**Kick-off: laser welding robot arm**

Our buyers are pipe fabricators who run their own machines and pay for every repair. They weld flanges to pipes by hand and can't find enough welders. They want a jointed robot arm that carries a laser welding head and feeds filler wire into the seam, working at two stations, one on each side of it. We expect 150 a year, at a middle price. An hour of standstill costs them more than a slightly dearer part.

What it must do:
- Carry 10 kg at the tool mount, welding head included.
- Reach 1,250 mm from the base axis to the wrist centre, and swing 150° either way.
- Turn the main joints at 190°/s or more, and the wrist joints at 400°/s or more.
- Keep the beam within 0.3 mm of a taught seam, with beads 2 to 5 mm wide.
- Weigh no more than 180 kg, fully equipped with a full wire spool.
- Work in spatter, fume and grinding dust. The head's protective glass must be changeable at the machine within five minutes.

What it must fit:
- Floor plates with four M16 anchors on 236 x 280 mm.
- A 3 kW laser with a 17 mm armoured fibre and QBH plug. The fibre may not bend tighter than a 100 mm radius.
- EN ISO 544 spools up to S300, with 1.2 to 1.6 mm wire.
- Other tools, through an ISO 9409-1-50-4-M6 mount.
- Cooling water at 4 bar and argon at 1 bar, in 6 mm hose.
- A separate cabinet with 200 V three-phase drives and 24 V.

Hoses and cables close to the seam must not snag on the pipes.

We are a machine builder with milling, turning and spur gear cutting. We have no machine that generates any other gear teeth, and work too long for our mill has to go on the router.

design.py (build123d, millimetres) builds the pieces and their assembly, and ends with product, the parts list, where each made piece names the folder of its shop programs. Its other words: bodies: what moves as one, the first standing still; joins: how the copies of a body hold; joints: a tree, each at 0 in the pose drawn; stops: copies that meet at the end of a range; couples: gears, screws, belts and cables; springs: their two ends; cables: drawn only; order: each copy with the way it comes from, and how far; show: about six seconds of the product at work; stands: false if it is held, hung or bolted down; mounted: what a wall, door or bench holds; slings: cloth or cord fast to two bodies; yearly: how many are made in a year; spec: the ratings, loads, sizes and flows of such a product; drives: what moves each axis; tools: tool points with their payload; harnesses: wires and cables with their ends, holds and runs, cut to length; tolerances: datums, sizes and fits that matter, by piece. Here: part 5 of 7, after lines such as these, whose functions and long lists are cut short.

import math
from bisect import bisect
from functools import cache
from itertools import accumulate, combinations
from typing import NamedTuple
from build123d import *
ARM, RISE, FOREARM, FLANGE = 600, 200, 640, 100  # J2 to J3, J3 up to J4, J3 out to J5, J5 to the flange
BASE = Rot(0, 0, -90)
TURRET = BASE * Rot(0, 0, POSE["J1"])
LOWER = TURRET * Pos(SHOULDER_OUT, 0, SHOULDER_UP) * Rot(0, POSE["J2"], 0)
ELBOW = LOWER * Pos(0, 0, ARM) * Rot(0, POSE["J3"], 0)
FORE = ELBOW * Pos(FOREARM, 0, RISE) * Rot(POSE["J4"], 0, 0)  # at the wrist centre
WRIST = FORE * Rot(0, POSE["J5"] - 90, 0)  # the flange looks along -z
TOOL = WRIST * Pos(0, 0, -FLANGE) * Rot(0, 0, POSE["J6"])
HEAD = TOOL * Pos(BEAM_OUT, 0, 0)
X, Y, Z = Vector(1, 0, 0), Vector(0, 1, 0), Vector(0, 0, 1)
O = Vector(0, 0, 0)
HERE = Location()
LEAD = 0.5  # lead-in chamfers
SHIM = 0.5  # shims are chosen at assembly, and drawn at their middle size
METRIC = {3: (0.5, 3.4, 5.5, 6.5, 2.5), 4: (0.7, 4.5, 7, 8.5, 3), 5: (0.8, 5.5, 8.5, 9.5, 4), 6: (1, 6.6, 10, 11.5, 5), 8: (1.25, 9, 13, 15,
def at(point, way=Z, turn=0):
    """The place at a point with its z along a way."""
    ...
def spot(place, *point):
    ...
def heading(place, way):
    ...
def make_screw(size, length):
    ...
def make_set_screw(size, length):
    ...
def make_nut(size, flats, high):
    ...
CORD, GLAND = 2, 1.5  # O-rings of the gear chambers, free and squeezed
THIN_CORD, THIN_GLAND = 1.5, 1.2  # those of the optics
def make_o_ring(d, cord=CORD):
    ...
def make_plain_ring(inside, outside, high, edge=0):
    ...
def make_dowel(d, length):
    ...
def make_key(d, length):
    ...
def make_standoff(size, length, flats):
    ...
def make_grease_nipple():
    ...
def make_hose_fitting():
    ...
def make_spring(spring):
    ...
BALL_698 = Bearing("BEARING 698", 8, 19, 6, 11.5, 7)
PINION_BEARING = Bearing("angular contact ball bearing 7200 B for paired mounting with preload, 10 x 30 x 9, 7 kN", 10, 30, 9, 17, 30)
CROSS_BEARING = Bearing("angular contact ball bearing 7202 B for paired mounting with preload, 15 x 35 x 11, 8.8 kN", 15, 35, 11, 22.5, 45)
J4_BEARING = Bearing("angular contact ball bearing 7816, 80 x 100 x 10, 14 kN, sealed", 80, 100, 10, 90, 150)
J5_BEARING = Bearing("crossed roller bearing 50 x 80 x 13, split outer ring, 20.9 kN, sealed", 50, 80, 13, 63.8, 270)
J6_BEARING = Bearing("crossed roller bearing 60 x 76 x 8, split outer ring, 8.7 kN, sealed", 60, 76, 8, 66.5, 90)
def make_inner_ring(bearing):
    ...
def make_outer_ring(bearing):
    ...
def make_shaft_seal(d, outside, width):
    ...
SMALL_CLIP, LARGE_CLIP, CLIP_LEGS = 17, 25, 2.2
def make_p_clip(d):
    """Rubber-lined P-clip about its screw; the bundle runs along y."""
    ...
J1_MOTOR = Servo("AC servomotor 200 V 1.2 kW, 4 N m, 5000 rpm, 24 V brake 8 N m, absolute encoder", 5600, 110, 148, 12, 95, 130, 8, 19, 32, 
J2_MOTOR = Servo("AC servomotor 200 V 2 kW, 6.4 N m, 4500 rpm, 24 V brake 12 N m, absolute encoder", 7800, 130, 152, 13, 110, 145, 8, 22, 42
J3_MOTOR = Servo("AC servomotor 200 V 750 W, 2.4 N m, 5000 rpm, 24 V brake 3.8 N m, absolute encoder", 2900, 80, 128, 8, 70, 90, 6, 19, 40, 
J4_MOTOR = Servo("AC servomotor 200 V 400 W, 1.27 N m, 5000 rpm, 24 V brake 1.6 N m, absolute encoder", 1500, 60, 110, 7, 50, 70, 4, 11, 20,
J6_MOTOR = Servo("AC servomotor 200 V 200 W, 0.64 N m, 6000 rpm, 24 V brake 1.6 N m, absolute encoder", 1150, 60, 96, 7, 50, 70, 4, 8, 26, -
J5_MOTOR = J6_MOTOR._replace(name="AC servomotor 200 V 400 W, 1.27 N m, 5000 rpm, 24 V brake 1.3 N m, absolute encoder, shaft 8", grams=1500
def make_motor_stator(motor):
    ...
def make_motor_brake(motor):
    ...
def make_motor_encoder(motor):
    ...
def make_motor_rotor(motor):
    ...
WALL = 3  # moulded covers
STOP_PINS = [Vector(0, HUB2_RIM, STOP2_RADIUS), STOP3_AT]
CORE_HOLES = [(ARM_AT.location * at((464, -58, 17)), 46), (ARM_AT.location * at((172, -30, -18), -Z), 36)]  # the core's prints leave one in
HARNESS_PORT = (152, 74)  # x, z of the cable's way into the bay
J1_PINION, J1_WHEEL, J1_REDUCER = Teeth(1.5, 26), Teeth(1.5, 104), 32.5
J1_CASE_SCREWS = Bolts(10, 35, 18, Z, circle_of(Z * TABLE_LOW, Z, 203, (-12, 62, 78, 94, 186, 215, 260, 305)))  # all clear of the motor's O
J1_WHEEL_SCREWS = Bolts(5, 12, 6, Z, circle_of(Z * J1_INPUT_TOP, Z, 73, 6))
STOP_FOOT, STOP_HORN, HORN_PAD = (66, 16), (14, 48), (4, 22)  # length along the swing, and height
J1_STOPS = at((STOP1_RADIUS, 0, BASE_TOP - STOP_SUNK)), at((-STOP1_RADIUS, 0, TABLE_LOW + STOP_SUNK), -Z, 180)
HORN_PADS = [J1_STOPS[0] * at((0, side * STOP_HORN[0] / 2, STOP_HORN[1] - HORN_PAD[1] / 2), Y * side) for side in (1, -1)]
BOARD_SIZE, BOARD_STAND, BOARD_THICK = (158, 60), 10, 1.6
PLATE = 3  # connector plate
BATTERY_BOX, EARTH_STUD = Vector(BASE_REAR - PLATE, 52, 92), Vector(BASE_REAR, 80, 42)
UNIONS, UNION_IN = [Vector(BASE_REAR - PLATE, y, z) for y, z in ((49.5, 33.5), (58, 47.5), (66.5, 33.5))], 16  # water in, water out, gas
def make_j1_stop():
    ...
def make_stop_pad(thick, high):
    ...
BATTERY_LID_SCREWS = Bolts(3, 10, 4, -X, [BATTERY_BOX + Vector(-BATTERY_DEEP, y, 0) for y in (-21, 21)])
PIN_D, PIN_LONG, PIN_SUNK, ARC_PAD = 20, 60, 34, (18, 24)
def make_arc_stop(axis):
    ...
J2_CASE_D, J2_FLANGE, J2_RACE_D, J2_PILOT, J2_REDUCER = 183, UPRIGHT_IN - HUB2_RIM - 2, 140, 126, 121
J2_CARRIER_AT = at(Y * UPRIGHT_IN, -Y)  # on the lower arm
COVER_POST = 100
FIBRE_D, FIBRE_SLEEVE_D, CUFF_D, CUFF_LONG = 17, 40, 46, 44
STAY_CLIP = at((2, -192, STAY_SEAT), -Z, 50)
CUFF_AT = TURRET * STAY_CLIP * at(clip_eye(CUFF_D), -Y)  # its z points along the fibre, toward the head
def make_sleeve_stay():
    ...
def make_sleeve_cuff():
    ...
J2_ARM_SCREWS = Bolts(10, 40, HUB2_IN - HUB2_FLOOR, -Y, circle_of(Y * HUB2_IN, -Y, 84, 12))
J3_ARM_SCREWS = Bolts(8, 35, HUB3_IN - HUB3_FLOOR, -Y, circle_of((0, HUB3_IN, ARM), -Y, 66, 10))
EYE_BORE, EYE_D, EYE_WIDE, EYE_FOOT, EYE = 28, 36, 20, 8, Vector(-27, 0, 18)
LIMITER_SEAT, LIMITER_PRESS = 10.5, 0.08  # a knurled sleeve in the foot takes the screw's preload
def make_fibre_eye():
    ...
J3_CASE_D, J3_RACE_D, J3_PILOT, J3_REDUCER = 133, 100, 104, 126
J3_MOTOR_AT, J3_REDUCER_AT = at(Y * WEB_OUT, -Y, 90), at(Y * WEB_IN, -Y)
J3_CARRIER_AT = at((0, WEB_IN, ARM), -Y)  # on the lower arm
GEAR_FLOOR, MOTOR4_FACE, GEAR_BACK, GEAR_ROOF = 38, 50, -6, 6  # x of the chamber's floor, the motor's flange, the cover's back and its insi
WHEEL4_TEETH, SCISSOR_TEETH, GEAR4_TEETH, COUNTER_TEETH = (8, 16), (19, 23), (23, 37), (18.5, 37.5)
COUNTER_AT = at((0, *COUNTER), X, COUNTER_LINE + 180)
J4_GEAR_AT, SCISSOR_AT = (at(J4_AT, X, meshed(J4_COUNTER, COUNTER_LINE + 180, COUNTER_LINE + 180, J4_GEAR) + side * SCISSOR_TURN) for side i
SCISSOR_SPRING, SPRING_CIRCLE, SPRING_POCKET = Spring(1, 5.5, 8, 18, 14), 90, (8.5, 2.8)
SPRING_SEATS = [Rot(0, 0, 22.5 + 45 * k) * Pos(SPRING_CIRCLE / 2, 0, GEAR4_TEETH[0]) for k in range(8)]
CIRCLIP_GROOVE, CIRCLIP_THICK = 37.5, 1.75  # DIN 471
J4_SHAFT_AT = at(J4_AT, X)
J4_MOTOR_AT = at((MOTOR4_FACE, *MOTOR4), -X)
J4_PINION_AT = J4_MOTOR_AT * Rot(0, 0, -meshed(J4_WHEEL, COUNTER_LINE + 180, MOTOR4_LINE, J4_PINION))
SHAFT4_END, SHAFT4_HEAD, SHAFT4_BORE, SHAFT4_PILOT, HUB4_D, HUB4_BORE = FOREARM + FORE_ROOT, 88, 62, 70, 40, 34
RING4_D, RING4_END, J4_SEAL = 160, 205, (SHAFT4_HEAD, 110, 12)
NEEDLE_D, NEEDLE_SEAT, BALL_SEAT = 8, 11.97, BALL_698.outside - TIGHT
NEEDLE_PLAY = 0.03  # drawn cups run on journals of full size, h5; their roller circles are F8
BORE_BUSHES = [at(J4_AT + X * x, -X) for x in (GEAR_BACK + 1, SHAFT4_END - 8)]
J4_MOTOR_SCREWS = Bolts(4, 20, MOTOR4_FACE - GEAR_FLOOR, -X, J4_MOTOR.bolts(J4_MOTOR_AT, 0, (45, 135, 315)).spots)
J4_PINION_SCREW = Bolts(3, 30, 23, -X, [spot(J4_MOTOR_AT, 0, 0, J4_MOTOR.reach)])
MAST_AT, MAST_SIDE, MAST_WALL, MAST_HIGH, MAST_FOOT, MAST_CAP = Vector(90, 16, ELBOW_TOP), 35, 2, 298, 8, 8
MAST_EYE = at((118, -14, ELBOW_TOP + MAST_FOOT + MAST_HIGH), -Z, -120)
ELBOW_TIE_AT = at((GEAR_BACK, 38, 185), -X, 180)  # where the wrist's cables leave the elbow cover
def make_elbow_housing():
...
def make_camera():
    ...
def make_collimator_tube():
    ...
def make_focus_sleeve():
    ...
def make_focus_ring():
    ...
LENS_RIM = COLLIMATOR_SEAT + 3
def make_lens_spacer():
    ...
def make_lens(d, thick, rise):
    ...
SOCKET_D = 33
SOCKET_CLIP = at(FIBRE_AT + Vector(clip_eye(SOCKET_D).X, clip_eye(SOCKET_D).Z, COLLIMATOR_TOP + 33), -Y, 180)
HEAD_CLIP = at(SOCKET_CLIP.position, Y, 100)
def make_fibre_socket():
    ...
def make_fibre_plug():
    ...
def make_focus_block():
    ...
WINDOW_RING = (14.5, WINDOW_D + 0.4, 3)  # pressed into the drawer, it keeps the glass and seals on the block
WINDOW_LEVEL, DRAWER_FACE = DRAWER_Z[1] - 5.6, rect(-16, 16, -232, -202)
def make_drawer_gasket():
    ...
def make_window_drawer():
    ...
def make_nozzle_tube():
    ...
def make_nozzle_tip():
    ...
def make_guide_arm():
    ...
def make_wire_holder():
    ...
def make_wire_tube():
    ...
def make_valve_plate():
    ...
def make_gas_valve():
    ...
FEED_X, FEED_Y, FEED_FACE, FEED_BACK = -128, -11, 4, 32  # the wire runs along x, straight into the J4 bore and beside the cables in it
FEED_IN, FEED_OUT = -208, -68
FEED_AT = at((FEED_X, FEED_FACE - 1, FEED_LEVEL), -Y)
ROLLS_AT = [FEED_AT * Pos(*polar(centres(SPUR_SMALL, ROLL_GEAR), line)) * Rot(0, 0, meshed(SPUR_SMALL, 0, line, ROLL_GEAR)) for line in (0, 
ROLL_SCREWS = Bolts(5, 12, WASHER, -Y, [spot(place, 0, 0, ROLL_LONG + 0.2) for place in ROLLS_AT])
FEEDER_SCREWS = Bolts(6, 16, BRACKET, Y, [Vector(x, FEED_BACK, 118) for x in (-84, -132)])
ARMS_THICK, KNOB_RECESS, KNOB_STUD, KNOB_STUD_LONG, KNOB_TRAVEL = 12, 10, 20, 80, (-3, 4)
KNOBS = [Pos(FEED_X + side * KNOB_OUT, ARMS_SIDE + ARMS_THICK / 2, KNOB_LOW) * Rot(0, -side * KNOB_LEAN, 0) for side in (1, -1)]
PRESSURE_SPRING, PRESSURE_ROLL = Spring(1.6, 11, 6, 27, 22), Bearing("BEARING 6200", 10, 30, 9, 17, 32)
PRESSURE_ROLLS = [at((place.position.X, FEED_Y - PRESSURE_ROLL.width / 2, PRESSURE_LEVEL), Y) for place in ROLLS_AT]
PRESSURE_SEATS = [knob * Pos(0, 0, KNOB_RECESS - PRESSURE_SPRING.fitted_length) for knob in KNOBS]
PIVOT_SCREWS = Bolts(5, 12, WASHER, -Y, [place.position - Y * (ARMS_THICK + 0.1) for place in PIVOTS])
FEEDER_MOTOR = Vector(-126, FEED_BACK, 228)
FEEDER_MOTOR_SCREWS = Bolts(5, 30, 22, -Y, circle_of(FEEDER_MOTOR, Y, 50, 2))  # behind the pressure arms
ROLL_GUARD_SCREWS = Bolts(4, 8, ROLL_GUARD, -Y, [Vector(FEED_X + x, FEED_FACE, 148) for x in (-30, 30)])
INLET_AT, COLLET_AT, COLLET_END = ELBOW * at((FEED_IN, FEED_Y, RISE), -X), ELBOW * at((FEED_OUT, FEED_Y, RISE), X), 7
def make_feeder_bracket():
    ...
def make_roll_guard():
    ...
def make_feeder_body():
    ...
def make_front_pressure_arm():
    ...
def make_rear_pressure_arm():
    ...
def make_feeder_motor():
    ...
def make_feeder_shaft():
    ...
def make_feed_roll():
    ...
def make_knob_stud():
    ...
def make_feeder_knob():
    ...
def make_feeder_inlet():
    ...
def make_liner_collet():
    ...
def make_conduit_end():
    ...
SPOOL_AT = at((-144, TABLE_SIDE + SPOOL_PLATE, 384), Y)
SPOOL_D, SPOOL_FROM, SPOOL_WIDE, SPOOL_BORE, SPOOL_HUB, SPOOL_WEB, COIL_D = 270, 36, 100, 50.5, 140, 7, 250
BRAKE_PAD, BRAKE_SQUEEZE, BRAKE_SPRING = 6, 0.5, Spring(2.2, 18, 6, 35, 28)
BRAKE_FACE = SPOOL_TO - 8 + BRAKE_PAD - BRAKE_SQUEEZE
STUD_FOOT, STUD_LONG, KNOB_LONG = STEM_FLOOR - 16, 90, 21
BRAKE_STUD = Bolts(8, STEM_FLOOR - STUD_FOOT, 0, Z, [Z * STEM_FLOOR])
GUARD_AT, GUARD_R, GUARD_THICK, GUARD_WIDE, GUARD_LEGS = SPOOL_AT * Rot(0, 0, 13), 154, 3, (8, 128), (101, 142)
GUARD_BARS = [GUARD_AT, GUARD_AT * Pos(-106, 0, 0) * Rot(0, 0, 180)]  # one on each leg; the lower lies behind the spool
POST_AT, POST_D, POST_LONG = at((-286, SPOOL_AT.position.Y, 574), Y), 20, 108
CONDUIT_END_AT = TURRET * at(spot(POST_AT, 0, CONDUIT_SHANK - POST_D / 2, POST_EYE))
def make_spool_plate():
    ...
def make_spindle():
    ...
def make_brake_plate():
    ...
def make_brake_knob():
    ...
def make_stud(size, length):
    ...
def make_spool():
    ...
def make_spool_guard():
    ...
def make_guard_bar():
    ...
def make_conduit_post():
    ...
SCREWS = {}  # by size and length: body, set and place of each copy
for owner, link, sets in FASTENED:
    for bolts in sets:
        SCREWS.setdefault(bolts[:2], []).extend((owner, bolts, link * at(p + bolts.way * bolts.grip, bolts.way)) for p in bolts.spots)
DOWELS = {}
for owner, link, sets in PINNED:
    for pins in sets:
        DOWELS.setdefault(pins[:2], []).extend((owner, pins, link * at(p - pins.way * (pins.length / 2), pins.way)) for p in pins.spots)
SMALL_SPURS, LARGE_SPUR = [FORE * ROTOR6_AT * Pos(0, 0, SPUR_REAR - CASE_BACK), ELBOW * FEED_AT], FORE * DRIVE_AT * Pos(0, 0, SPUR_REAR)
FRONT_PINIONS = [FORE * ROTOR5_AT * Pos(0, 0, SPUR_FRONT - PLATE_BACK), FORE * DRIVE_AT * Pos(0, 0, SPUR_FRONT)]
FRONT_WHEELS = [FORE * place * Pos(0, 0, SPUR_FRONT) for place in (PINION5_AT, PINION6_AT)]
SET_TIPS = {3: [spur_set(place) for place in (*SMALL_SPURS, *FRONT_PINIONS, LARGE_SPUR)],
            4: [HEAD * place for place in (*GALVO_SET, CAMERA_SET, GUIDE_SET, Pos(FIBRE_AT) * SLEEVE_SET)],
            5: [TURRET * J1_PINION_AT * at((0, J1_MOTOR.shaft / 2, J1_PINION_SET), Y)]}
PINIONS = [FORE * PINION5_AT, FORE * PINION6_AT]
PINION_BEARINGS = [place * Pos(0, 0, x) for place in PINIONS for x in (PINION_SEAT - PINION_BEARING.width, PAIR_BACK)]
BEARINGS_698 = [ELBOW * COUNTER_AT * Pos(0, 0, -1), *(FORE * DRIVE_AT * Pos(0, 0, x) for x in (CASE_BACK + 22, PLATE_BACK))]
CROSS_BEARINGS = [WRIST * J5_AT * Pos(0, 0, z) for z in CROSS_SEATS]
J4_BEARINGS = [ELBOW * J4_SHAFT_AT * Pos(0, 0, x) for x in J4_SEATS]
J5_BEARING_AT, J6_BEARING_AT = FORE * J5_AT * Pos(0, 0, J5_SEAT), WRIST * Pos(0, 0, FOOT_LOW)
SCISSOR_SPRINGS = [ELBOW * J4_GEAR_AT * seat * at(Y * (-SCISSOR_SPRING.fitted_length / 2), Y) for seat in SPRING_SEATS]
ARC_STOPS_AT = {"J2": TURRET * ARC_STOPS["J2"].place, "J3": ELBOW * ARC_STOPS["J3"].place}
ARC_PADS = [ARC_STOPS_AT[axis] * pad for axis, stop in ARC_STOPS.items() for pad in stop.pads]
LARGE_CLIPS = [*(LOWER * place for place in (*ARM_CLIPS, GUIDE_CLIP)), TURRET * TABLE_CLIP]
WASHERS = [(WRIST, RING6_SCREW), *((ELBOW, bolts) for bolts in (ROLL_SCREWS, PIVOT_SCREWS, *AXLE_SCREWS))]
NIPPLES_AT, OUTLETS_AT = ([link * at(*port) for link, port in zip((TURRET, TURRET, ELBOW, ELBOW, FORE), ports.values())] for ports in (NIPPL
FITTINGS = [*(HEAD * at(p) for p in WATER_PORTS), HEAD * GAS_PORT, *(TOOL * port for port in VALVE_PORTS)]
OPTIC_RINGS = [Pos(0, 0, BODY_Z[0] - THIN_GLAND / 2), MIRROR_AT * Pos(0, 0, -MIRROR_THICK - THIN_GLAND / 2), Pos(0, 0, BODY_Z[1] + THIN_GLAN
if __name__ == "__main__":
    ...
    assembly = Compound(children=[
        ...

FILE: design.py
        ELBOW * J3_MOTOR_AT * make_motor_encoder(J3_MOTOR),  # J3 motor encoder-1
        ELBOW * J3_MOTOR_AT * make_motor_rotor(J3_MOTOR),  # J3 motor rotor-1
        ELBOW * make_elbow_housing(),  # Elbow housing-1
        ELBOW * at((HARNESS_PORT[0], -4, HARNESS_PORT[1]), Y) * make_plain_ring(LARGE_CLIP, 30.6, 16, 1),  # Elbow cable bush-1
        ELBOW * make_elbow_cover(),  # Elbow cover-1
        ELBOW * make_j3_motor_cover(),  # J3 motor cover-1
        ELBOW * J4_MOTOR_AT * make_motor_stator(J4_MOTOR),  # J4 motor stator-1
        ELBOW * J4_MOTOR_AT * make_motor_brake(J4_MOTOR),  # J4 motor brake-1
        ELBOW * J4_MOTOR_AT * make_motor_encoder(J4_MOTOR),  # J4 motor encoder-1
        ELBOW * J4_PINION_AT * make_motor_rotor(J4_MOTOR),  # J4 motor rotor-1
        ELBOW * J4_PINION_AT * make_j4_pinion(),  # J4 pinion-1
        ELBOW * COUNTER_AT * make_j4_countershaft(),  # J4 countershaft-1
        ELBOW * COUNTER_AT * make_j4_wheel(),  # J4 wheel-1
        ELBOW * COUNTER_AT * Pos(0, 0, GEAR_FLOOR) * make_plain_ring(NEEDLE_D + NEEDLE_PLAY, 12, 10, 0.3),  # Needle bearing-1
        ELBOW * J4_GEAR_AT * make_j4_gear(),  # J4 gear-1
        ELBOW * SCISSOR_AT * make_j4_scissor_gear(),  # J4 scissor gear-1
        *[place * make_spring(SCISSOR_SPRING) for place in SCISSOR_SPRINGS],  # Scissor spring
        ELBOW * J4_GEAR_AT * Pos(0, 0, SCISSOR_TEETH[0] - 0.1 - CIRCLIP_THICK) * make_circlip(),  # Circlip-1
        ELBOW * J4_SHAFT_AT * Pos(0, 0, GEAR_FLOOR) * make_j4_preload_ring(),  # J4 preload ring-1
        ELBOW * J4_SHAFT_AT * make_j4_shaft(),  # J4 shaft-1
        *[ELBOW * place * make_j4_bore_bush() for place in BORE_BUSHES],  # J4 bore bush
        *[place * make_inner_ring(J4_BEARING) for place in J4_BEARINGS],  # J4 bearing inner ring
        *[place * make_outer_ring(J4_BEARING) for place in J4_BEARINGS],  # J4 bearing outer ring
        ELBOW * J4_SHAFT_AT * make_j4_seal_ring(),  # J4 seal ring-1
        ELBOW * J4_SHAFT_AT * Pos(0, 0, RING4_END) * Rot(180, 0, 0) * make_shaft_seal(*J4_SEAL),  # J4 front seal-1
        ELBOW * J4_SHAFT_AT * Pos(0, 0, GEAR_ROOF - 8) * make_shaft_seal(HUB4_D, 52, 7),  # J4 rear seal-1
        ELBOW * make_j4_gear_cover(),  # J4 gear cover-1
        ELBOW * ELBOW_TIE_AT * make_elbow_tie_bracket(),  # Elbow tie bracket-1
        ELBOW * make_mast_foot(),  # Mast foot-1
        ELBOW * Pos(MAST_AT + Z * MAST_FOOT) * make_mast(),  # Mast-1
        ELBOW * make_mast_cap(),  # Mast cap-1
        FORE * make_forearm(),  # Forearm-1
        FORE * make_forearm_cover(),  # Forearm cover-1
        FORE * GROMMET_AT * make_port_grommet(),  # Port grommet-1
        FORE * at(TIE_POST, X) * make_standoff(4, TIE_POST_LONG, 7),  # Tie post-1
        FORE * make_motor_plate(),  # Motor plate-1
        FORE * make_j6_gear_case(),  # J6 gear case-1
        FORE * make_j6_case_lid(),  # J6 case lid-1
        FORE * J5_MOTOR_AT * make_motor_stator(J5_MOTOR),  # J5 motor stator-1
        FORE * J5_MOTOR_AT * make_motor_brake(J5_MOTOR),  # J5 motor brake-1
        FORE * J5_MOTOR_AT * make_motor_encoder(J5_MOTOR),  # J5 motor encoder-1
        FORE * ROTOR5_AT * make_motor_rotor(J5_MOTOR),  # J5 motor rotor-1
        FORE * J6_MOTOR_AT * make_motor_stator(J6_MOTOR),  # J6 motor stator-1
        FORE * J6_MOTOR_AT * make_motor_brake(J6_MOTOR),  # J6 motor brake-1
        FORE * J6_MOTOR_AT * make_motor_encoder(J6_MOTOR),  # J6 motor encoder-1
        FORE * ROTOR6_AT * make_motor_rotor(J6_MOTOR),  # J6 motor rotor-1
        *[place * make_small_spur_gear() for place in SMALL_SPURS],  # Small spur gear
        LARGE_SPUR * make_large_spur_gear(),  # Large spur gear-1
        *[place * make_front_spur_pinion() for place in FRONT_PINIONS],  # Front spur pinion
        *[place * make_front_spur_wheel() for place in FRONT_WHEELS],  # Front spur wheel
        FORE * DRIVE_AT * make_j6_drive_shaft(),  # J6 drive shaft-1
        *[place * Pos(0, 0, 7) * make_key(8, 10) for place in (LARGE_SPUR, FRONT_PINIONS[1], *FRONT_WHEELS)],  # Key 2x10
        FORE * PINION5_AT * make_hypoid_pinion(HYPOID5),  # J5 hypoid pinion-1
        FORE * PINION6_AT * make_hypoid_pinion(HYPOID6),  # J6 hypoid pinion-1
        *[place * make_pinion_sleeve() for place in PINIONS],  # Pinion sleeve
        *[place * make_pinion_ring_nut() for place in PINIONS],  # Pinion ring nut
        *[place * Pos(0, 0, NOSE_END - NOSE_LONG) * make_plain_ring(SHANK_D + NEEDLE_PLAY, NOSE_CUP, NOSE_LONG, 0.3) for place in PINIONS],  # Pinion needle bearing
        *[place * Pos(0, 0, SPUR_FRONT - NUT_HIGH) * make_nut(8, 13, NUT_HIGH) for place in PINIONS],  # Pinion nut
        *[place * make_inner_ring(PINION_BEARING) for place in PINION_BEARINGS],  # Pinion bearing inner ring
        *[place * make_outer_ring(PINION_BEARING) for place in PINION_BEARINGS],  # Pinion bearing outer ring
        *[place * make_inner_ring(BALL_698) for place in BEARINGS_698],  # Bearing 698 inner ring
        *[place * make_outer_ring(BALL_698) for place in BEARINGS_698],  # Bearing 698 outer ring
        FORE * make_wrist_housing(),  # Wrist housing-1
        FORE * J5_AT * make_wrist_cover(),  # Wrist cover-1
        FORE * J5_AT * Pos(0, 0, COVER_RING) * make_o_ring(COVER_BORE - 2 * CORD),  # O-ring 74x2-1
        FORE * J5_AT * make_j5_clamp_ring(),  # J5 clamp ring-1
        FORE * J5_AT * Pos(0, 0, J5_SEAL_AT) * make_shaft_seal(*J5_SEAL),  # J5 seal-1
        J5_BEARING_AT * make_inner_ring(J5_BEARING),  # J5 bearing inner ring-1
        J5_BEARING_AT * make_outer_ring(J5_BEARING),  # J5 bearing outer ring-1
        WRIST * J5_AT * make_j5_hub(),  # J5 hub-1
        WRIST * J5_AT * make_j5_hypoid_ring(),  # J5 hypoid ring-1
        WRIST * J5_AT * make_j6_hypoid_ring(),  # J6 hypoid ring-1
        WRIST * J5_AT * make_cross_bevel_gear(),  # Cross bevel gear-1
        WRIST * J5_AT * Pos(0, 0, J5_BACK) * make_plain_ring(J5_BEARING.bore, 62, SHIM),  # J5 ring shim-1
        *[WRIST * J5_AT * Pos(0, 0, z) * make_plain_ring(CROSS_BEARING.bore, CROSS_SHOULDER, SHIM) for z in (CROSS_SEATS[0] - SHIM, J5_BACK)],  # Cross shaft shim
        CROSS_BEARINGS[1] * Pos(0, 0, -CROSS_SPACER) * make_plain_ring(CROSS_BEARING.bore, CROSS_SHOULDER, CROSS_SPACER),  # Cross shaft spacer-1
        *[place * make_inner_ring(CROSS_BEARING) for place in CROSS_BEARINGS],  # Cross bearing inner ring
        *[place * make_outer_ring(CROSS_BEARING) for place in CROSS_BEARINGS],  # Cross bearing outer ring
        WRIST * make_wrist_body(),  # Wrist body-1
        TOOL * BEVEL_AT * make_ring_bevel_gear(),  # Ring bevel gear-1
        TOOL * BEVEL_AT * Pos(0, 0, RING_BACK) * make_ring_gear_shim(),  # Ring gear shim-1
        WRIST * at(Z * J6_SEAL_TOP, -Z) * make_shaft_seal(*J6_INNER_SEAL),  # J6 inner seal-1
        WRIST * make_conduit_key(),  # Conduit key-1
        FORE * make_wrist_conduit(),  # Wrist conduit-1
        WRIST * SWIVEL_AT * make_cable_swivel(),  # Cable swivel-1
        J6_BEARING_AT * make_inner_ring(J6_BEARING),  # J6 bearing inner ring-1
        J6_BEARING_AT * make_outer_ring(J6_BEARING),  # J6 bearing outer ring-1
        WRIST * make_j6_retainer(),  # J6 retainer-1
        WRIST * Pos(0, 0, RETAINER_LOW) * make_shaft_seal(*J6_SEAL),  # J6 seal-1
        TOOL * make_tool_flange(),  # Tool flange-1
        TOOL * make_flange_adapter(),  # Flange adapter-1
        TOOL * make_head_arm(),  # Head arm-1
        TOOL * make_valve_plate(),  # Valve plate-1
        TOOL * make_gas_valve(),  # Gas valve-1
        HEAD * make_head_body(),  # Head body-1
        HEAD * make_head_front_plate(),  # Head front plate-1
        HEAD * make_chamber_o_ring(),  # Chamber O-ring-1
        HEAD * make_mirror_block(),  # Mirror block-1
        HEAD * MIRROR_AT * Pos(0, 0, -MIRROR_THICK) * make_lens(LENS_D, MIRROR_THICK, 0),  # Mirror-1
        HEAD * MIRROR_AT * make_mirror_frame(),  # Mirror frame-1
        HEAD * make_thermal_switch(),  # Thermal switch-1
        HEAD * make_head_side_plate(),  # Head side plate-1
        *[HEAD * place * make_galvo() for place in (GALVO1_AT, GALVO2_AT)],  # Galvo scanner
        HEAD * make_galvo_hood(),  # Galvo hood-1
        HEAD * make_hood_gasket(),  # Hood gasket-1
        HEAD * make_cap_gasket(),  # Cap gasket-1
        HEAD * Pos(HOOD_WAY) * make_plain_ring(6, 8.3, 5, LEAD),  # Hood cable bush-1
        HEAD * make_galvo_cap(),  # Galvo cap-1
        HEAD * Pos(HEAD_SOCKET) * make_head_socket(),  # Head socket-1
        HEAD * Pos(HEAD_SOCKET) * make_head_plug(),  # Head plug-1
        HEAD * make_camera_column(),  # Camera column-1
        HEAD * Pos(0, 0, BODY_Z[1] + THIN_GLAND) * make_lens(LENS_D, FILTER_THICK, 0),  # Camera filter-1
        HEAD * Pos(0, 0, CAMERA_LOW) * make_camera(),  # Camera-1
        HEAD * Pos(FIBRE_AT) * make_collimator_tube(),  # Collimator tube-1
        HEAD * at(FIBRE_AT + Z * LENS_RIM, -Z) * make_lens(20, 4.5, 1.5),  # Collimating lens-1
        HEAD * Pos(FIBRE_AT + Z * (LENS_RIM + THIN_GLAND / 2)) * make_o_ring(17, THIN_CORD),  # O-ring 17x1.5-1
        HEAD * Pos(FIBRE_AT) * make_lens_spacer(),  # Lens spacer-1
        HEAD * Pos(FIBRE_AT + Z * (BODY_Z[1] - NECK_LONG / 2)) * make_o_ring(TUBE_NECK, THIN_CORD),  # O-ring 24x1.5-1
        HEAD * Pos(FIBRE_AT) * make_focus_sleeve(),  # Focus sleeve-1
        HEAD * Pos(FIBRE_AT + Z * TUBE_MOUTH) * make_focus_ring(),  # Focus ring-1
        HEAD * Pos(FIBRE_AT) * make_fibre_socket(),  # Fibre socket-1
        HEAD * Pos(FIBRE_AT) * make_fibre_plug(),  # Fibre plug-1
        HEAD * make_focus_block(),  # Focus block-1
        HEAD * Pos(0, 0, LENS_SEAT) * make_lens(LENS_D, 4.5, 1),  # Focusing lens-1
        *[HEAD * place * make_o_ring(22, THIN_CORD) for place in OPTIC_RINGS],  # O-ring 22x1.5
        HEAD * Pos(0, 0, WINDOW_LEVEL + 3) * make_plain_ring(*WINDOW_RING, 0.3),  # Window ring-1
        HEAD * make_drawer_gasket(),  # Drawer gasket-1
        HEAD * make_window_drawer(),  # Window drawer-1
        HEAD * Pos(0, 0, WINDOW_LEVEL) * make_lens(WINDOW_D, 3, 0),  # Protective window-1
        HEAD * make_nozzle_tube(),  # Nozzle tube-1
        HEAD * make_nozzle_tip(),  # Nozzle tip-1
        HEAD * make_guide_arm(),  # Guide arm-1
        HEAD * GUIDE_AT * make_wire_holder(),  # Wire holder-1
        LINER_AT * Pos(0, 0, -4) * make_wire_tube(),  # Wire tube-1
        LINER_AT * make_hose_fitting(),  # Liner fitting-1
        HEAD * WATER_PLUG * make_set_screw(4, 5),  # Water plug-1
        *[place * make_hose_fitting() for place in FITTINGS],  # Hose fitting
        ELBOW * make_feeder_bracket(),  # Feeder bracket-1
        ELBOW * make_feeder_body(),  # Feeder body-1
        ELBOW * at(FEEDER_MOTOR, Y) * make_feeder_motor(),  # Feeder motor-1
        ELBOW * FEED_AT * make_feeder_shaft(),  # Feeder shaft-1
        ELBOW * make_front_pressure_arm(),  # Front pressure arm-1

        ELBOW * make_rear_pressure_arm(),  # Rear pressure arm-1
        *[ELBOW * place * make_inner_ring(PRESSURE_ROLL) for place in PRESSURE_ROLLS],  # Pressure roll inner ring
        *[ELBOW * place * make_outer_ring(PRESSURE_ROLL) for place in PRESSURE_ROLLS],  # Pressure roll outer ring
        *[ELBOW * place * make_spring(PRESSURE_SPRING) for place in PRESSURE_SEATS],  # Pressure spring
        ELBOW * make_roll_guard(),  # Roll guard-1
        *[ELBOW * place * make_feeder_knob() for place in KNOBS],  # Feeder knob
        *[ELBOW * place * Pos(0, 0, KNOB_STUD - KNOB_STUD_LONG) * make_knob_stud() for place in KNOBS],  # Knob stud
        *[ELBOW * place * make_feed_roll() for place in ROLLS_AT],  # Feed roll
        *[link * at(p + bolts.way * (bolts.grip - WASHER), bolts.way) * make_plain_ring(5.3, 15, WASHER) for link, bolts in WASHERS for p in bolts.spots],  # Heavy washer
        CONDUIT_END_AT * make_conduit_end(),  # Conduit end-1
        INLET_AT * make_feeder_inlet(),  # Feeder inlet-1
        COLLET_AT * make_liner_collet(),  # Liner collet-1
        TURRET * make_spool_plate(),  # Spool plate-1
        TURRET * SPOOL_AT * make_spindle(),  # Spindle-1
        TURRET * SPOOL_AT * Pos(0, 0, SPOOL_FROM) * make_spool(),  # Spool-1
        TURRET * SPOOL_AT * Pos(0, 0, SPOOL_FROM + SPOOL_WEB) * make_plain_ring(SPOOL_HUB, COIL_D, SPOOL_WIDE - 2 * SPOOL_WEB),  # Wire coil-1
        TURRET * SPOOL_AT * Pos(0, 0, BRAKE_FACE - BRAKE_PAD) * make_plain_ring(SPOOL_BORE, 72, BRAKE_PAD),  # Brake pad-1
        TURRET * SPOOL_AT * make_brake_plate(),  # Brake plate-1
        TURRET * SPOOL_AT * Pos(0, 0, STUD_FOOT + STUD_LONG) * make_stud(BRAKE_STUD.size, STUD_LONG),  # Brake stud-1
        TURRET * SPOOL_AT * Pos(0, 0, BRAKE_FACE - BRAKE_SPRING.fitted_length) * make_spring(BRAKE_SPRING),  # Brake spring-1
        TURRET * SPOOL_AT * Pos(0, 0, BRAKE_FACE) * make_brake_knob(),  # Brake knob-1
        *[TURRET * place * make_guard_bar() for place in GUARD_BARS],  # Guard bar
        TURRET * GUARD_AT * make_spool_guard(),  # Spool guard-1
        TURRET * POST_AT * make_conduit_post(),  # Conduit post-1
        *[link * place * make_j1_stop() for link, place in zip((BASE, TURRET), J1_STOPS)],  # J1 stop
        *[BASE * place * make_stop_pad(*HORN_PAD) for place in HORN_PADS],  # J1 stop pad
        ARC_STOPS_AT["J2"] * make_arc_stop("J2"),  # J2 stop-1
        ARC_STOPS_AT["J3"] * make_arc_stop("J3"),  # J3 stop-1
        *[place * make_stop_pad(*ARC_PAD) for place in ARC_PADS],  # Stop buffer
        *[LOWER * at(p - Y * PIN_SUNK, Y) * make_dowel(PIN_D, PIN_LONG) for p in STOP_PINS],  # Stop pin
        *[place * make_dowel(3, 10) for _, _, place in DOWELS[3, 10]],  # Dowel 3x10
        *[place * make_dowel(4, 14) for _, _, place in DOWELS[4, 14]],  # Dowel 4x14
        *[place * make_dowel(5, 16) for _, _, place in DOWELS[5, 16]],  # Dowel 5x16
        *[place * make_dowel(6, 12) for _, _, place in DOWELS[6, 12]],  # Dowel 6x12
        *[place * make_dowel(6, 40) for _, _, place in DOWELS[6, 40]],  # Dowel 6x40
        *[place * make_dowel(10, 30) for _, _, place in DOWELS[10, 30]],  # Dowel 10x30
        *[place * make_p_clip(LARGE_CLIP) for place in LARGE_CLIPS],  # Large cable clamp
        TURRET * make_sleeve_stay(),  # Sleeve stay-1
        TURRET * STAY_CLIP * make_p_clip(CUFF_D),  # Sleeve clamp-1
        HEAD * SOCKET_CLIP * make_p_clip(SOCKET_D),  # Socket clamp-1
        HEAD * HEAD_CLIP * make_p_clip(SMALL_CLIP),  # Small cable clamp-1
        HEAD * SOCKET_CLIP * Pos(0, 0, CLIP_LEGS) * make_nut(6, 10, 5.2),  # Clamp nut-1
        CUFF_AT * make_sleeve_cuff(),  # Sleeve cuff-1
        ELBOW * MAST_EYE * make_fibre_eye(),  # Fibre eye-1
        ELBOW * MAST_EYE * make_plain_ring(6.6, LIMITER_SEAT + LIMITER_PRESS, EYE_FOOT),  # Compression limiter-1
        *[place * make_grease_nipple() for place in NIPPLES_AT],  # Grease nipple
        *[place * make_set_screw(6, 5) for place in OUTLETS_AT],  # Outlet plug
        *[tip * Pos(0, 0, 4) * make_set_screw(3, 4) for tip in SET_TIPS[3]],  # Set screw M3x4
        *[tip * Pos(0, 0, 5) * make_set_screw(4, 5) for tip in SET_TIPS[4]],  # Set screw M4x5
        *[tip * Pos(0, 0, 6) * make_set_screw(5, 6) for tip in SET_TIPS[5]],  # Set screw M5x6
        *[place * make_screw(3, 6) for _, _, place in SCREWS[3, 6]],  # Screw M3x6
        *[place * make_screw(3, 8) for _, _, place in SCREWS[3, 8]],  # Screw M3x8
        *[place * make_screw(3, 10) for _, _, place in SCREWS[3, 10]],  # Screw M3x10
        *[place * make_screw(3, 12) for _, _, place in SCREWS[3, 12]],  # Screw M3x12
        *[place * make_screw(3, 30) for _, _, place in SCREWS[3, 30]],  # Screw M3x30
        *[place * make_screw(4, 8) for _, _, place in SCREWS[4, 8]],  # Screw M4x8
        *[place * make_screw(4, 10) for _, _, place in SCREWS[4, 10]],  # Screw M4x10
        *[place * make_screw(4, 12) for _, _, place in SCREWS[4, 12]],  # Screw M4x12
        *[place * make_screw(4, 16) for _, _, place in SCREWS[4, 16]],  # Screw M4x16
        *[place * make_screw(4, 20) for _, _, place in SCREWS[4, 20]],  # Screw M4x20
        *[place * make_screw(4, 45) for _, _, place in SCREWS[4, 45]],  # Screw M4x45
        *[place * make_screw(5, 10) for _, _, place in SCREWS[5, 10]],  # Screw M5x10
        *[place * make_screw(5, 12) for _, _, place in SCREWS[5, 12]],  # Screw M5x12
        *[place * make_screw(5, 20) for _, _, place in SCREWS[5, 20]],  # Screw M5x20
        *[place * make_screw(5, 30) for _, _, place in SCREWS[5, 30]],  # Screw M5x30
        *[place * make_screw(5, 35) for _, _, place in SCREWS[5, 35]],  # Screw M5x35
        *[place * make_screw(6, 10) for _, _, place in SCREWS[6, 10]],  # Screw M6x10
        *[place * make_screw(6, 12) for _, _, place in SCREWS[6, 12]],  # Screw M6x12
        *[place * make_screw(6, 16) for _, _, place in SCREWS[6, 16]],  # Screw M6x16
        *[place * make_screw(6, 20) for _, _, place in SCREWS[6, 20]],  # Screw M6x20
        *[place * make_screw(6, 25) for _, _, place in SCREWS[6, 25]],  # Screw M6x25
        *[place * make_screw(6, 30) for _, _, place in SCREWS[6, 30]],  # Screw M6x30
        *[place * make_screw(8, 20) for _, _, place in SCREWS[8, 20]],  # Screw M8x20
        *[place * make_screw(8, 25) for _, _, place in SCREWS[8, 25]],  # Screw M8x25
        *[place * make_screw(8, 30) for _, _, place in SCREWS[8, 30]],  # Screw M8x30
        *[place * make_screw(8, 35) for _, _, place in SCREWS[8, 35]],  # Screw M8x35
        *[place * make_screw(10, 35) for _, _, place in SCREWS[10, 35]],  # Screw M10x35
        *[place * make_screw(10, 40) for _, _, place in SCREWS[10, 40]],  # Screw M10x40
        *[place * make_screw(10, 50) for _, _, place in SCREWS[10, 50]],  # Screw M10x50
    ])


# ================================================================ the product
def xyz(vector):
    return [round(v, 5) for v in vector]


def point(link, *where):
    return xyz(spot(link, *where))


def course(link, way):
    return xyz(heading(link, Vector(way).normalized()))


def each(name, *numbers):
    return [f"{name}-{n}" for n in numbers]


def ones(*names):
    return [f"{name}-1" for name in names]


def screws(*sets, of=None):
    return [f"Screw M{size}x{length}-{n}" for (size, length), rows in SCREWS.items() for n, (owner, bolts, _) in enumerate(rows, 1) if owner == of or any(bolts is s for s in sets)]


def dowels(*sets, of=None):
    return [f"Dowel {d}x{length}-{n}" for (d, length), rows in DOWELS.items() for n, (owner, pins, _) in enumerate(rows, 1) if owner == of or any(pins is s for s in sets)]


def thread(d, start, end, male=False, pitch=None):
    return {"male": male, "d": d, "pitch": pitch or METRIC[d][0], "from": xyz(start), "to": xyz(end)}


def tapped(bolts, on=HERE, depth=None):
    return [thread(bolts.size, spot(on.inverse(), p), spot(on.inverse(), p - bolts.way * (depth or bolts.thread))) for p in bolts.spots]


def made(material, finish, *names):
    return {name: {"folder": name.lower().replace(" ", "_"), "material": material, "finish": finish} for name in names}


def bought(name, material, finish, grams, threads=None):
    return {"bought": name, "material": material, "finish": finish, "grams": grams, **({"threads": threads} if threads else {})}


YELLOW, BLACK = "#f4d403", "#1d1d20"
ALLOY, GEAR_STEEL = "aluminium 6061-T6", "case-hardening steel 16MnCr5"
MOTORS = {"J1": J1_MOTOR, "J2": J2_MOTOR, "J3": J3_MOTOR, "J4": J4_MOTOR, "J5": J5_MOTOR, "J6": J6_MOTOR}
MOTOR_PARTS = {"stator": (0.55, "black paint"), "brake": (0.2, "black paint"), "encoder": (0.05, "red plastic"), "rotor": (0.2, "steel")}
# A gear maker cuts, hardens and laps the hypoid sets; their shanks and hubs are made to order
J1_UNIT = f"hollow cycloidal reducer with main bearings, {J1_REDUCER}:1, 490 N m, sealed"
J2_UNIT = f"cycloidal reducer with main bearings, {J2_REDUCER}:1, 600 N m, sealed"
J3_UNIT = f"cycloidal reducer with main bearings, {J3_REDUCER}:1, 245 N m, sealed"
J5_UNIT, J6_UNIT = (f"hypoid reducer gear set {gears.ratio}:1, {gears.starts} starts, lapped as a pair, shank ground to {SHANK_D} h5" for gears in (HYPOID5, HYPOID6))
FEEDER_UNIT = "four-roll wire feed unit with worm gear motor 24 V 80 W and tachometer"
SPOOL_UNIT = "spool D270 with 15 kg of welding wire 1.2 mm, ER70S-6"
BATTERY_UNIT = "panel battery box with lid for 4 AA cells, 6 V, with leads"
FIBRE_UNIT = "QBH fibre connector, plug and bayonet socket, 3 kW, water-cooled from the laser source"
HEAVY_SOCKET = "heavy-duty bulkhead socket size 10B, 42 contacts, 250 V 10 A"

PIECES = {
    **made("cast iron", f"{BLACK} paint", "Base"),
    **made("ductile iron", f"{BLACK} paint", "Turret"),
    **made("aluminium A356", f"{YELLOW} paint", "Lower arm", "Elbow housing", "Forearm"),
    **made("aluminium A356", f"{BLACK} paint", "Wrist housing", "Wrist body"),
    **made("ABS", f"{YELLOW} plastic", "Shoulder cover", "J3 motor cover", "Forearm cover"),
    **made("ABS", f"{BLACK} plastic", "Elbow cover"),
    **made("aluminium 5052-H32", f"{YELLOW} paint", "J2 hub cap", "J3 hub cap"),
    **made("aluminium 5052-H32", f"{BLACK} paint", "Spool plate"),
    **made("aluminium 5052-H32", "aluminium", "Head side plate", "Head front plate"),
    **made("steel DC01", f"{BLACK} paint", "Connector plate", "Valve plate", "Roll guard"),
    **made("mild steel S235", f"{BLACK} paint", "Cable bracket", "Sleeve stay", "Conduit key"),
    **made("galvanised steel DX51D", "zinc steel", "Cable pan", "Base tie bridge", "Turret tie bracket", "Elbow tie bracket", "J6 case lid"),
    **made("stainless steel 304", "stainless steel", "Mast", "Mast foot", "Mast cap", "Feeder bracket", "Wire tube", "Mirror frame", "Ring gear shim"),
    **made(ALLOY, f"{BLACK} paint", "J4 gear cover", "J4 seal ring", "Wrist cover", "Guide arm", "Conduit post", "Brake knob", "Brake plate", "J5 clamp ring",
           "Fibre clamp half", "Front pressure arm", "Rear pressure arm"),
    **made(ALLOY, "aluminium", "Cable tube", "Motor plate", "J6 gear case", "J6 retainer", "Flange adapter", "Head arm", "Head body", "Galvo hood",
           "Galvo cap", "Camera column", "Collimator tube", "Focus block", "Window drawer", "Nozzle tube", "Spindle", "Guard bar", "Mirror block", "Lens spacer", "Focus sleeve", "Focus ring"),
    **made(GEAR_STEEL, "steel", "J1 centre gear", "J1 pinion", "J4 gear", "J4 countershaft", "J4 pinion", "Small spur gear", "Large spur gear", "Feed roll",
           "Front spur pinion", "Front spur wheel", "J4 scissor gear", "Cross bevel gear", "Ring bevel gear"),
    **made("alloy steel 42CrMo4", "steel", "J4 wheel"),
    **made("structural steel S355", "blackened steel", "J1 stop", "J2 stop"),
    **made("structural steel S355", "zinc steel", "J3 stop"),
    **made("spring steel", "steel", "Scissor spring", "Brake spring", "Pressure spring"),
    **made("steel C45", "blackened steel", "Tool flange"),
    **made("steel C45", "steel", "J4 shaft", "J5 hub", "J6 drive shaft", "Pinion sleeve", "Pinion ring nut", "J4 preload ring"),
    **made("copper", "copper", "Nozzle tip"),
    **made("brass C360", "brass", "Wire holder"),
    **made("rubber FKM", "black rubber", "Drawer gasket", "Hood gasket", "Cap gasket"),
    **made("rubber EPDM", "black rubber", "Port grommet"),
    **made("acetal (POM)", f"{BLACK} plastic", "J4 bore bush", "Cable swivel", "Fibre eye"),
    **made("PC", "clear", "Spool guard"),
    **made("FR4", "green", "Encoder board"),
    **{f"{axis} motor {part}": bought(motor.name, "steel", finish, round(motor.grams * share))
       for axis, motor in MOTORS.items() for part, (share, finish) in MOTOR_PARTS.items()},
    "J1 reducer carrier": bought(J1_UNIT, "steel", "blackened steel", 7600),
    "J1 reducer case": bought(J1_UNIT, "steel", f"{BLACK} paint", 6300, tapped(J1_CASE_SCREWS)),
    "J1 reducer input": bought(J1_UNIT, "steel", "steel", 680, tapped(J1_WHEEL_SCREWS, depth=10)),
    "J2 reducer carrier": bought(J2_UNIT, "steel", "blackened steel", 5550, tapped(J2_ARM_SCREWS, J2_CARRIER_AT)),
    "J2 reducer case": bought(J2_UNIT, "steel", f"{BLACK} paint", 2900),
    "J2 reducer input": bought(J2_UNIT, "steel", "steel", 420),
    "J3 reducer carrier": bought(J3_UNIT, "steel", "blackened steel", 2300, tapped(J3_ARM_SCREWS, J3_CARRIER_AT)),
    "J3 reducer case": bought(J3_UNIT, "steel", f"{BLACK} paint", 1700),
    "J3 reducer input": bought(J3_UNIT, "steel", "steel", 320),
    "J5 hypoid pinion": bought(J5_UNIT, "hardened steel", "steel", 91),
    "J5 hypoid ring": bought(J5_UNIT, "hardened steel", "steel", 142),
    "J6 hypoid pinion": bought(J6_UNIT, "hardened steel", "steel", 104),
    "J6 hypoid ring": bought(J6_UNIT, "hardened steel", "steel", 104),
    **{f"{name} {ring} ring": bought(bearing.name, "bearing steel", "steel", bearing.grams / 2)
       for name, bearing in (("J4 bearing", J4_BEARING), ("J5 bearing", J5_BEARING), ("J6 bearing", J6_BEARING), ("Pinion bearing", PINION_BEARING), ("Cross bearing", CROSS_BEARING))
       for ring in ("inner", "outer")},
    **{f"Bearing 698 {ring} ring": {"bought": BALL_698.name} for ring in ("inner", "outer")},
    "Pinion needle bearing": bought("drawn cup needle bearing HK1412, 14 x 20 x 12", "bearing steel", "steel", 10.5),
    "J5 ring shim": bought("shim ring 50 x 62 x 0.5, steel, DIN 988", "steel", "steel", 4),
    "Cross shaft shim": bought("shim ring 15 x 21 x 0.5, steel, DIN 988", "steel", "steel", 0.7),
    "Cross shaft spacer": bought("support ring 15 x 21 x 2, hardened and ground, DIN 988", "steel", "steel", 2.7),
    "Circlip": bought("shaft circlip DIN 471 40 x 1.75, groove 37.5 x 1.85", "spring steel", "blackened steel", 6) | {"flexible": True},
    "Needle bearing": bought("drawn cup needle bearing HK0810, 8 x 12 x 10", "bearing steel", "steel", 3),
    **{f"O-ring {size}": {"bought": f"ORING {size}"} for size in ("17x1.5", "22x1.5", "24x1.5", "50x2", "66x2", "74x2", "91x2", "106x2", "128x2", "186x2")},
    "J1 tube seal": bought("rotary shaft seal 50 x 62 x 5, type A, nbr", "rubber", "black rubber", 10),
    "J4 front seal": bought("rotary shaft seal 88 x 110 x 12, type A, nbr", "rubber", "black rubber", 60),
    "J4 rear seal": bought("rotary shaft seal 40 x 52 x 7, type A, nbr", "rubber", "black rubber", 11),
    "J6 seal": bought("rotary shaft seal 64 x 76 x 7, type A, nbr", "rubber", "black rubber", 17),
    "J5 seal": bought("rotary shaft seal 70 x 78 x 5, type G, nbr", "rubber", "black rubber", 6),
    "J6 inner seal": bought("rotary shaft seal 40 x 47 x 4, type G, nbr", "rubber", "black rubber", 3),
    "Power socket": bought(f"{HEAVY_SOCKET}, pins", "aluminium", "grey paint", 170),
    "Signal socket": bought(f"{HEAVY_SOCKET}, sleeves", "aluminium", "grey paint", 170),
    "Battery box": bought(BATTERY_UNIT, "ABS", "black plastic", 70, tapped(BATTERY_LID_SCREWS, at(BATTERY_BOX, -X))),
    "Battery lid": bought("lid of the panel battery box, with contacts", "ABS", "black plastic", 12),
    "Cell": {"bought": "CELL AA"},
    **{name: bought(f"brass spacer stud M{size}, {length} long, hexagon {flats}", "brass", "brass", grams,
                    [thread(size, O, Z * -2 * size, True), thread(size, Z * length, Z * (length - 2.5 * size))])
       for name, size, length, flats, grams in (("Board standoff", 3, BOARD_STAND, 5.5, 2), ("Cover standoff", 4, COVER_POST, 7, 36), ("Tie post", 4, TIE_POST_LONG, 7, 18))},
    "Mirror": bought("dichroic mirror 25.4 x 3, 1080 nm at 45 degrees", "glass", "clear", 3.4),
    "Camera filter": bought("filter glass 25.4 x 3, blocks 1080 nm", "glass", "clear", 3.8),
    "Chamber O-ring": bought("O-ring 82 x 2, FKM, laid in an oblong groove", "rubber FKM", "black rubber", 1.5),
    "Thermal switch": bought("bimetal thermostat in a TO-220 case, opens at 60 C, 24 V 0.5 A", "brass", "black plastic", 2),
    "Window ring": bought("square-section sealing ring 14.5 x 18.4 x 3, FKM", "rubber FKM", "black rubber", 0.5),
    "Collimating lens": bought(f"fused silica lens 20 mm, f {COLLIMATING}, coated for 1080 nm", "glass", "clear", 3),
    "Focusing lens": bought(f"fused silica lens 25.4 mm, f {FOCUSING}, coated for 1080 nm", "glass", "clear", 4),
    "Protective window": bought("fused silica window 18 x 3, coated for 1080 nm", "glass", "clear", 2),
    "Galvo scanner": bought("galvanometer scanner 22 mm with mirror for a 10 mm beam, 15 V 1 A", "aluminium", "black paint", 60),
    "Camera": bought("CCD camera 12 V 2 W with lens, balanced video, M8 socket", "aluminium", "#b8203c paint", 150),
    "Head socket": bought("circular rear-mounted panel socket M20, 17 pins, 3 A, sealed, with panel seal", "brass", "chrome", 25, [thread(20, Z * -WALL, Z * 4, True, 1), thread(18, Z * 4, Z * 14, True, 1)]),
    "Process socket": bought("circular bayonet panel socket M20, 26 pins, 3 A, sealed", "brass", "chrome", 25, [thread(20, O, Z * -7, True, 1)]),
    "Socket nut": bought("lock nut M20 x 1 for a panel socket", "brass", "chrome", 6, [thread(20, O, Z * 4, False, 1)]),
    "Hose union": bought("one-touch bulkhead union M12 x 1 for 6 mm hose, water and gas, 10 bar", "brass", "chrome", 18, [thread(12, O, Z * (2 - UNION_IN), True, 1)]),
    "Liner collet": bought("one-touch fitting M10 x 1 with toothed collet, for 6 mm wire liner", "brass", "brass", 9, [thread(10, O, Z * -8, True, 1)]),
    "Head plug": bought("circular cable plug with boot, 17 pins, 3 A", "PA6", "black plastic", 40, [thread(18, Z * 4, Z * 14, False, 1)]),
    "Fibre socket": bought(FIBRE_UNIT, "stainless steel", "stainless steel", 180, [thread(22, Z * COLLIMATOR_TOP, Z * (COLLIMATOR_TOP - 9), True, 1.5)]),
    "Fibre plug": bought(FIBRE_UNIT, "aluminium", "#ded6bc paint", 200),
    "Gas valve": bought("solenoid valve 2/2, M5, 24 V DC 4 W, closed at rest, 8 bar", "brass", "black plastic", 110,
                        [*tapped(VALVE_SCREWS), *(thread(5, port.position, spot(port, 0, 0, -6)) for port in VALVE_PORTS)]),
    "Hose fitting": bought("one-touch fitting M5 for 6 mm hose, water and gas, 10 bar", "brass", "chrome", 5, [thread(5, O, Z * -4, True)]),
    "Liner fitting": bought("one-touch fitting M5 for 6 mm wire liner", "brass", "brass", 5, [thread(5, O, Z * -4, True)]),
    **{name: bought(f"flush sealing plug M{size} x 5, hexagon socket, coated with sealant", "stainless steel", "stainless steel", grams, [thread(size, O, Z * -5, True)])
       for name, size, grams in (("Water plug", 4, 0.4), ("Outlet plug", 6, 0.9))},
    "Feeder body": bought(FEEDER_UNIT, "aluminium", f"{BLACK} paint", 1300, [*tapped(ROLL_SCREWS), *tapped(FEEDER_SCREWS), *tapped(PIVOT_SCREWS), *tapped(ROLL_GUARD_SCREWS),
                                                                              *(thread(6, spot(knob, Z * (KNOB_STUD - KNOB_STUD_LONG + 14)), spot(knob, Z * (KNOB_STUD - KNOB_STUD_LONG))) for knob in KNOBS),
                                                                             thread(10, (FEED_IN, FEED_Y, RISE), (FEED_IN + 14, FEED_Y, RISE)),
                                                                             thread(10, (FEED_OUT, FEED_Y, RISE), (FEED_OUT - 9, FEED_Y, RISE), False, 1)]),
    "Feeder motor": bought(FEEDER_UNIT, "steel", "#38383c paint", 1300, tapped(FEEDER_MOTOR_SCREWS, at(FEEDER_MOTOR, Y))),
    "Feeder shaft": bought(FEEDER_UNIT, "steel", "steel", 80),
    **{f"Pressure roll {ring} ring": {"bought": PRESSURE_ROLL.name} for ring in ("inner", "outer")},
    "Feeder knob": bought("fluted pressure knob M6 for the wire feed unit", "PA6", "#e0304a plastic", 12, [thread(6, Z * KNOB_RECESS, Z * (KNOB_STUD - KNOB_TRAVEL[0]))]),
    "Knob stud": bought("threaded stud DIN 976 M6 x 80", "steel", "zinc steel", 14, [thread(6, O, Z * KNOB_STUD_LONG, True)]),
    "Feeder inlet": bought("wire conduit quick coupling M10", "brass", "chrome", 60, [thread(10, O, Z * -12, True)]),
    "Conduit end": bought("wire conduit end fitting 12 mm with kink spring", "steel", "chrome", 130),
    "Spool": bought(SPOOL_UNIT, "PS", "#2c2d30 plastic", 650),
    "Wire coil": bought(SPOOL_UNIT, "steel", "copper", 15000),
    "Elbow cable bush": bought("split rubber cable bush, bore 25, for a hole of 30", "rubber", "black rubber", 4),
    "Hood cable bush": bought("rubber cable bush, bore 6, for a hole of 8", "rubber", "black rubber", 0.15),
    "Wrist conduit": bought("concertina hose of PUR-coated fabric, bore 27, outside 34, with cuff and end flange, 130 to 420 long", "fabric", "#2b2c31 plastic", 45),
    "Sleeve cuff": bought("split rubber end cuff for a sleeve of 40 and a cable of 17", "rubber", "black rubber", 40),
    "Brake pad": bought("soft felt washer 50.5 x 72 x 6", "felt", "black felt", 2),
    "Compression limiter": bought("knurled compression limiter for M6, 8 long, for a 10.5 hole", "brass", "brass", 3.5),
    "Heavy washer": bought("heavy washer DIN 7349 M5, 15 x 2, 200 HV", "steel", "zinc steel", 2.4),
    "Pinion nut": {"bought": "ISO4035 M8x1"},  # with this fine thread it is sold as ISO 8675
    "Earth nut": {"bought": "ISO4032 M5"},
    "Brake stud": {"bought": f"ROD M8x{STUD_LONG}"},
    "Stop pin": {"bought": f"ISO2338 {PIN_D}x{PIN_LONG}"},
    "Stop buffer": bought("urethane pad 20 x 24 x 18, 95 Shore A", "TPU", "#d8d4c4 plastic", 10),
    "J1 stop pad": bought("urethane pad 20 x 22 x 4, 95 Shore A", "TPU", "black rubber", 2),
    **{f"{name} core plug": bought(f"barbed rubber plug for a hole of {d}", "rubber", "black rubber", d // 4) for name, (_, d) in zip(("Large", "Small"), CORE_HOLES)},
    **{f"{name} clamp": bought(f"cushioned cable clamp (P-clip) for {d} mm, DIN 3016, M6", "steel", "black rubber", d - 4)
       for name, d in (("Small cable", SMALL_CLIP), ("Large cable", LARGE_CLIP), ("Socket", SOCKET_D), ("Sleeve", CUFF_D))},
    "Clamp nut": {"bought": "ISO4032 M6"},
    "Grease nipple": bought("straight cone grease fitting M6 x 1", "steel", "zinc steel", 3, [thread(6, O, Z * -5.5, True)]),
    "Key 2x10": bought("round-ended feather key 2 x 2 x 10 to DIN 6885", "steel C45", "steel", 0.3),
    **{f"Dowel {d}x{length}": {"bought": f"ISO2338 {d}x{length}"} for d, length in DOWELS},
    **{f"Set screw {size}": {"bought": f"ISO4026 {size}"} for size in ("M3x4", "M4x5", "M5x6")},
    **{f"Screw M{size}x{length}": {"bought": f"ISO4762 M{size}x{length}"} for size, length in SCREWS}}
for name, planned in {"J4 motor stator": tapped(J4_MOTOR_SCREWS, J4_MOTOR_AT, J4_MOTOR.flange),
                      "J4 motor rotor": tapped(J4_PINION_SCREW, J4_MOTOR_AT, 9),
                      **{f"{axis} hypoid pinion": [thread(8, Z * PINION_TAIL, Z * (SPUR_FRONT + 1), True, 1)] for axis in ("J5", "J6")},
                      "Wrist housing": [thread(RING_NUT, (SPUR_FLOOR, *p), (SPUR_FLOOR + RING_NUT_LONG + 1, *p), False, 1) for p in (PINION5, PINION6)],
                      "Connector plate": [thread(12, p, p + X * PLATE, False, 1) for p in UNIONS],
                      "Pinion ring nut": [thread(RING_NUT, Z * SPUR_FLOOR, Z * (SPUR_FLOOR + RING_NUT_LONG), True, 1)],
                      "Head body": [thread(26, FIBRE_AT + Z * BODY_Z[1], FIBRE_AT + Z * (BODY_Z[1] - 12), False, 1.5)],
                      "Collimator tube": [thread(26, Z * (BODY_Z[1] - 3), Z * (BODY_Z[1] - 10), True, 1.5)],
                      "Lens spacer": [thread(22, Z * SPACER_TOP, Z * (SPACER_TOP - 7), True, 1.5)],
                      "Focus sleeve": [thread(SLEEVE_THREAD, Z * COLLIMATOR_TOP, Z * (TUBE_MOUTH + SLEEVE_TRAVEL), True, 1)],
                      "Focus ring": [thread(SLEEVE_THREAD, O, Z * FOCUS_RING_HIGH, False, 1)],
                      "Focus block": [thread(18, Z * FOCUS_LOW, Z * (FOCUS_LOW + 10), False, 1)],
                      "Nozzle tube": [thread(18, Z * (FOCUS_LOW + 2), Z * (FOCUS_LOW + 9), True, 1), thread(12, Z * TUBE_END, Z * (TUBE_END + 16), False, 1)],
                      "Nozzle tip": [thread(12, Z * (TUBE_END + 2), Z * (TUBE_END + 14), True, 1)]}.items():
    PIECES[name]["threads"] = planned


def motor(axis, parts=tuple(MOTOR_PARTS)):
    return [f"{axis} motor {part}-1" for part in parts]


def stators(*axes):
    return [copy for axis in axes for copy in motor(axis)[:3]]


def reducer(axis):
    return [f"{axis} reducer {part}-1" for part in ("carrier", "case", "input")]


def inner(bearing, *numbers):
    return each(f"{bearing} inner ring", *numbers)


def outer(bearing, *numbers):
    return each(f"{bearing} outer ring", *numbers)


def rings(bearing, *numbers):
    return inner(bearing, *numbers) + outer(bearing, *numbers)


def small_spur(n):
    return [f"Small spur gear-{n}", f"Set screw M3x4-{n}"]


def front_pinion(n):
    return [f"Front spur pinion-{n}", f"Set screw M3x4-{n + 2}"]


SPRINGS = each("Scissor spring", *range(1, len(SPRING_SEATS) + 1))
DRIVE_SPUR = ["Large spur gear-1", "Set screw M3x4-5"]
BODIES = {
    "base": ["Base-1"],
    "turret": [*ones("Turret", "J1 reducer case", "J2 reducer case", "Turret tie bracket", "Shoulder cover", "Spool plate", "Spindle", "Brake pad", "Brake knob",
                     "Brake plate", "Brake stud", "Brake spring", "J2 stop",
                     "Spool guard", "Conduit post", "Conduit end", "J1 tube seal", "O-ring 186x2", "O-ring 91x2", "O-ring 128x2", "O-ring 106x2"), *stators("J1", "J2"), *each("Cover standoff", 1, 2),
               "J1 stop-2", *each("Guard bar", 1, 2), *each("Stop buffer", 1, 2), *each("Grease nipple", 1, 2), *each("Outlet plug", 1, 2), "Large cable clamp-5",
               *ones("Sleeve stay", "Sleeve clamp", "Sleeve cuff")],
    "J1 input": ones("J1 reducer input", "J1 centre gear"),
    "J1 rotor": ones("J1 motor rotor", "J1 pinion", "Set screw M5x6"),
    "J2 rotor": ones("J2 motor rotor", "J2 reducer input"),
    "spool": ones("Spool", "Wire coil"),
    "lower arm": [*ones("Lower arm", "J2 reducer carrier", "J3 reducer carrier", "J2 hub cap", "J3 hub cap", "Cable bracket", "Large core plug", "Small core plug"), *each("Fibre clamp half", 1, 2),
                  *each("Stop pin", 1, 2), *each("Large cable clamp", 1, 2, 3, 4)],
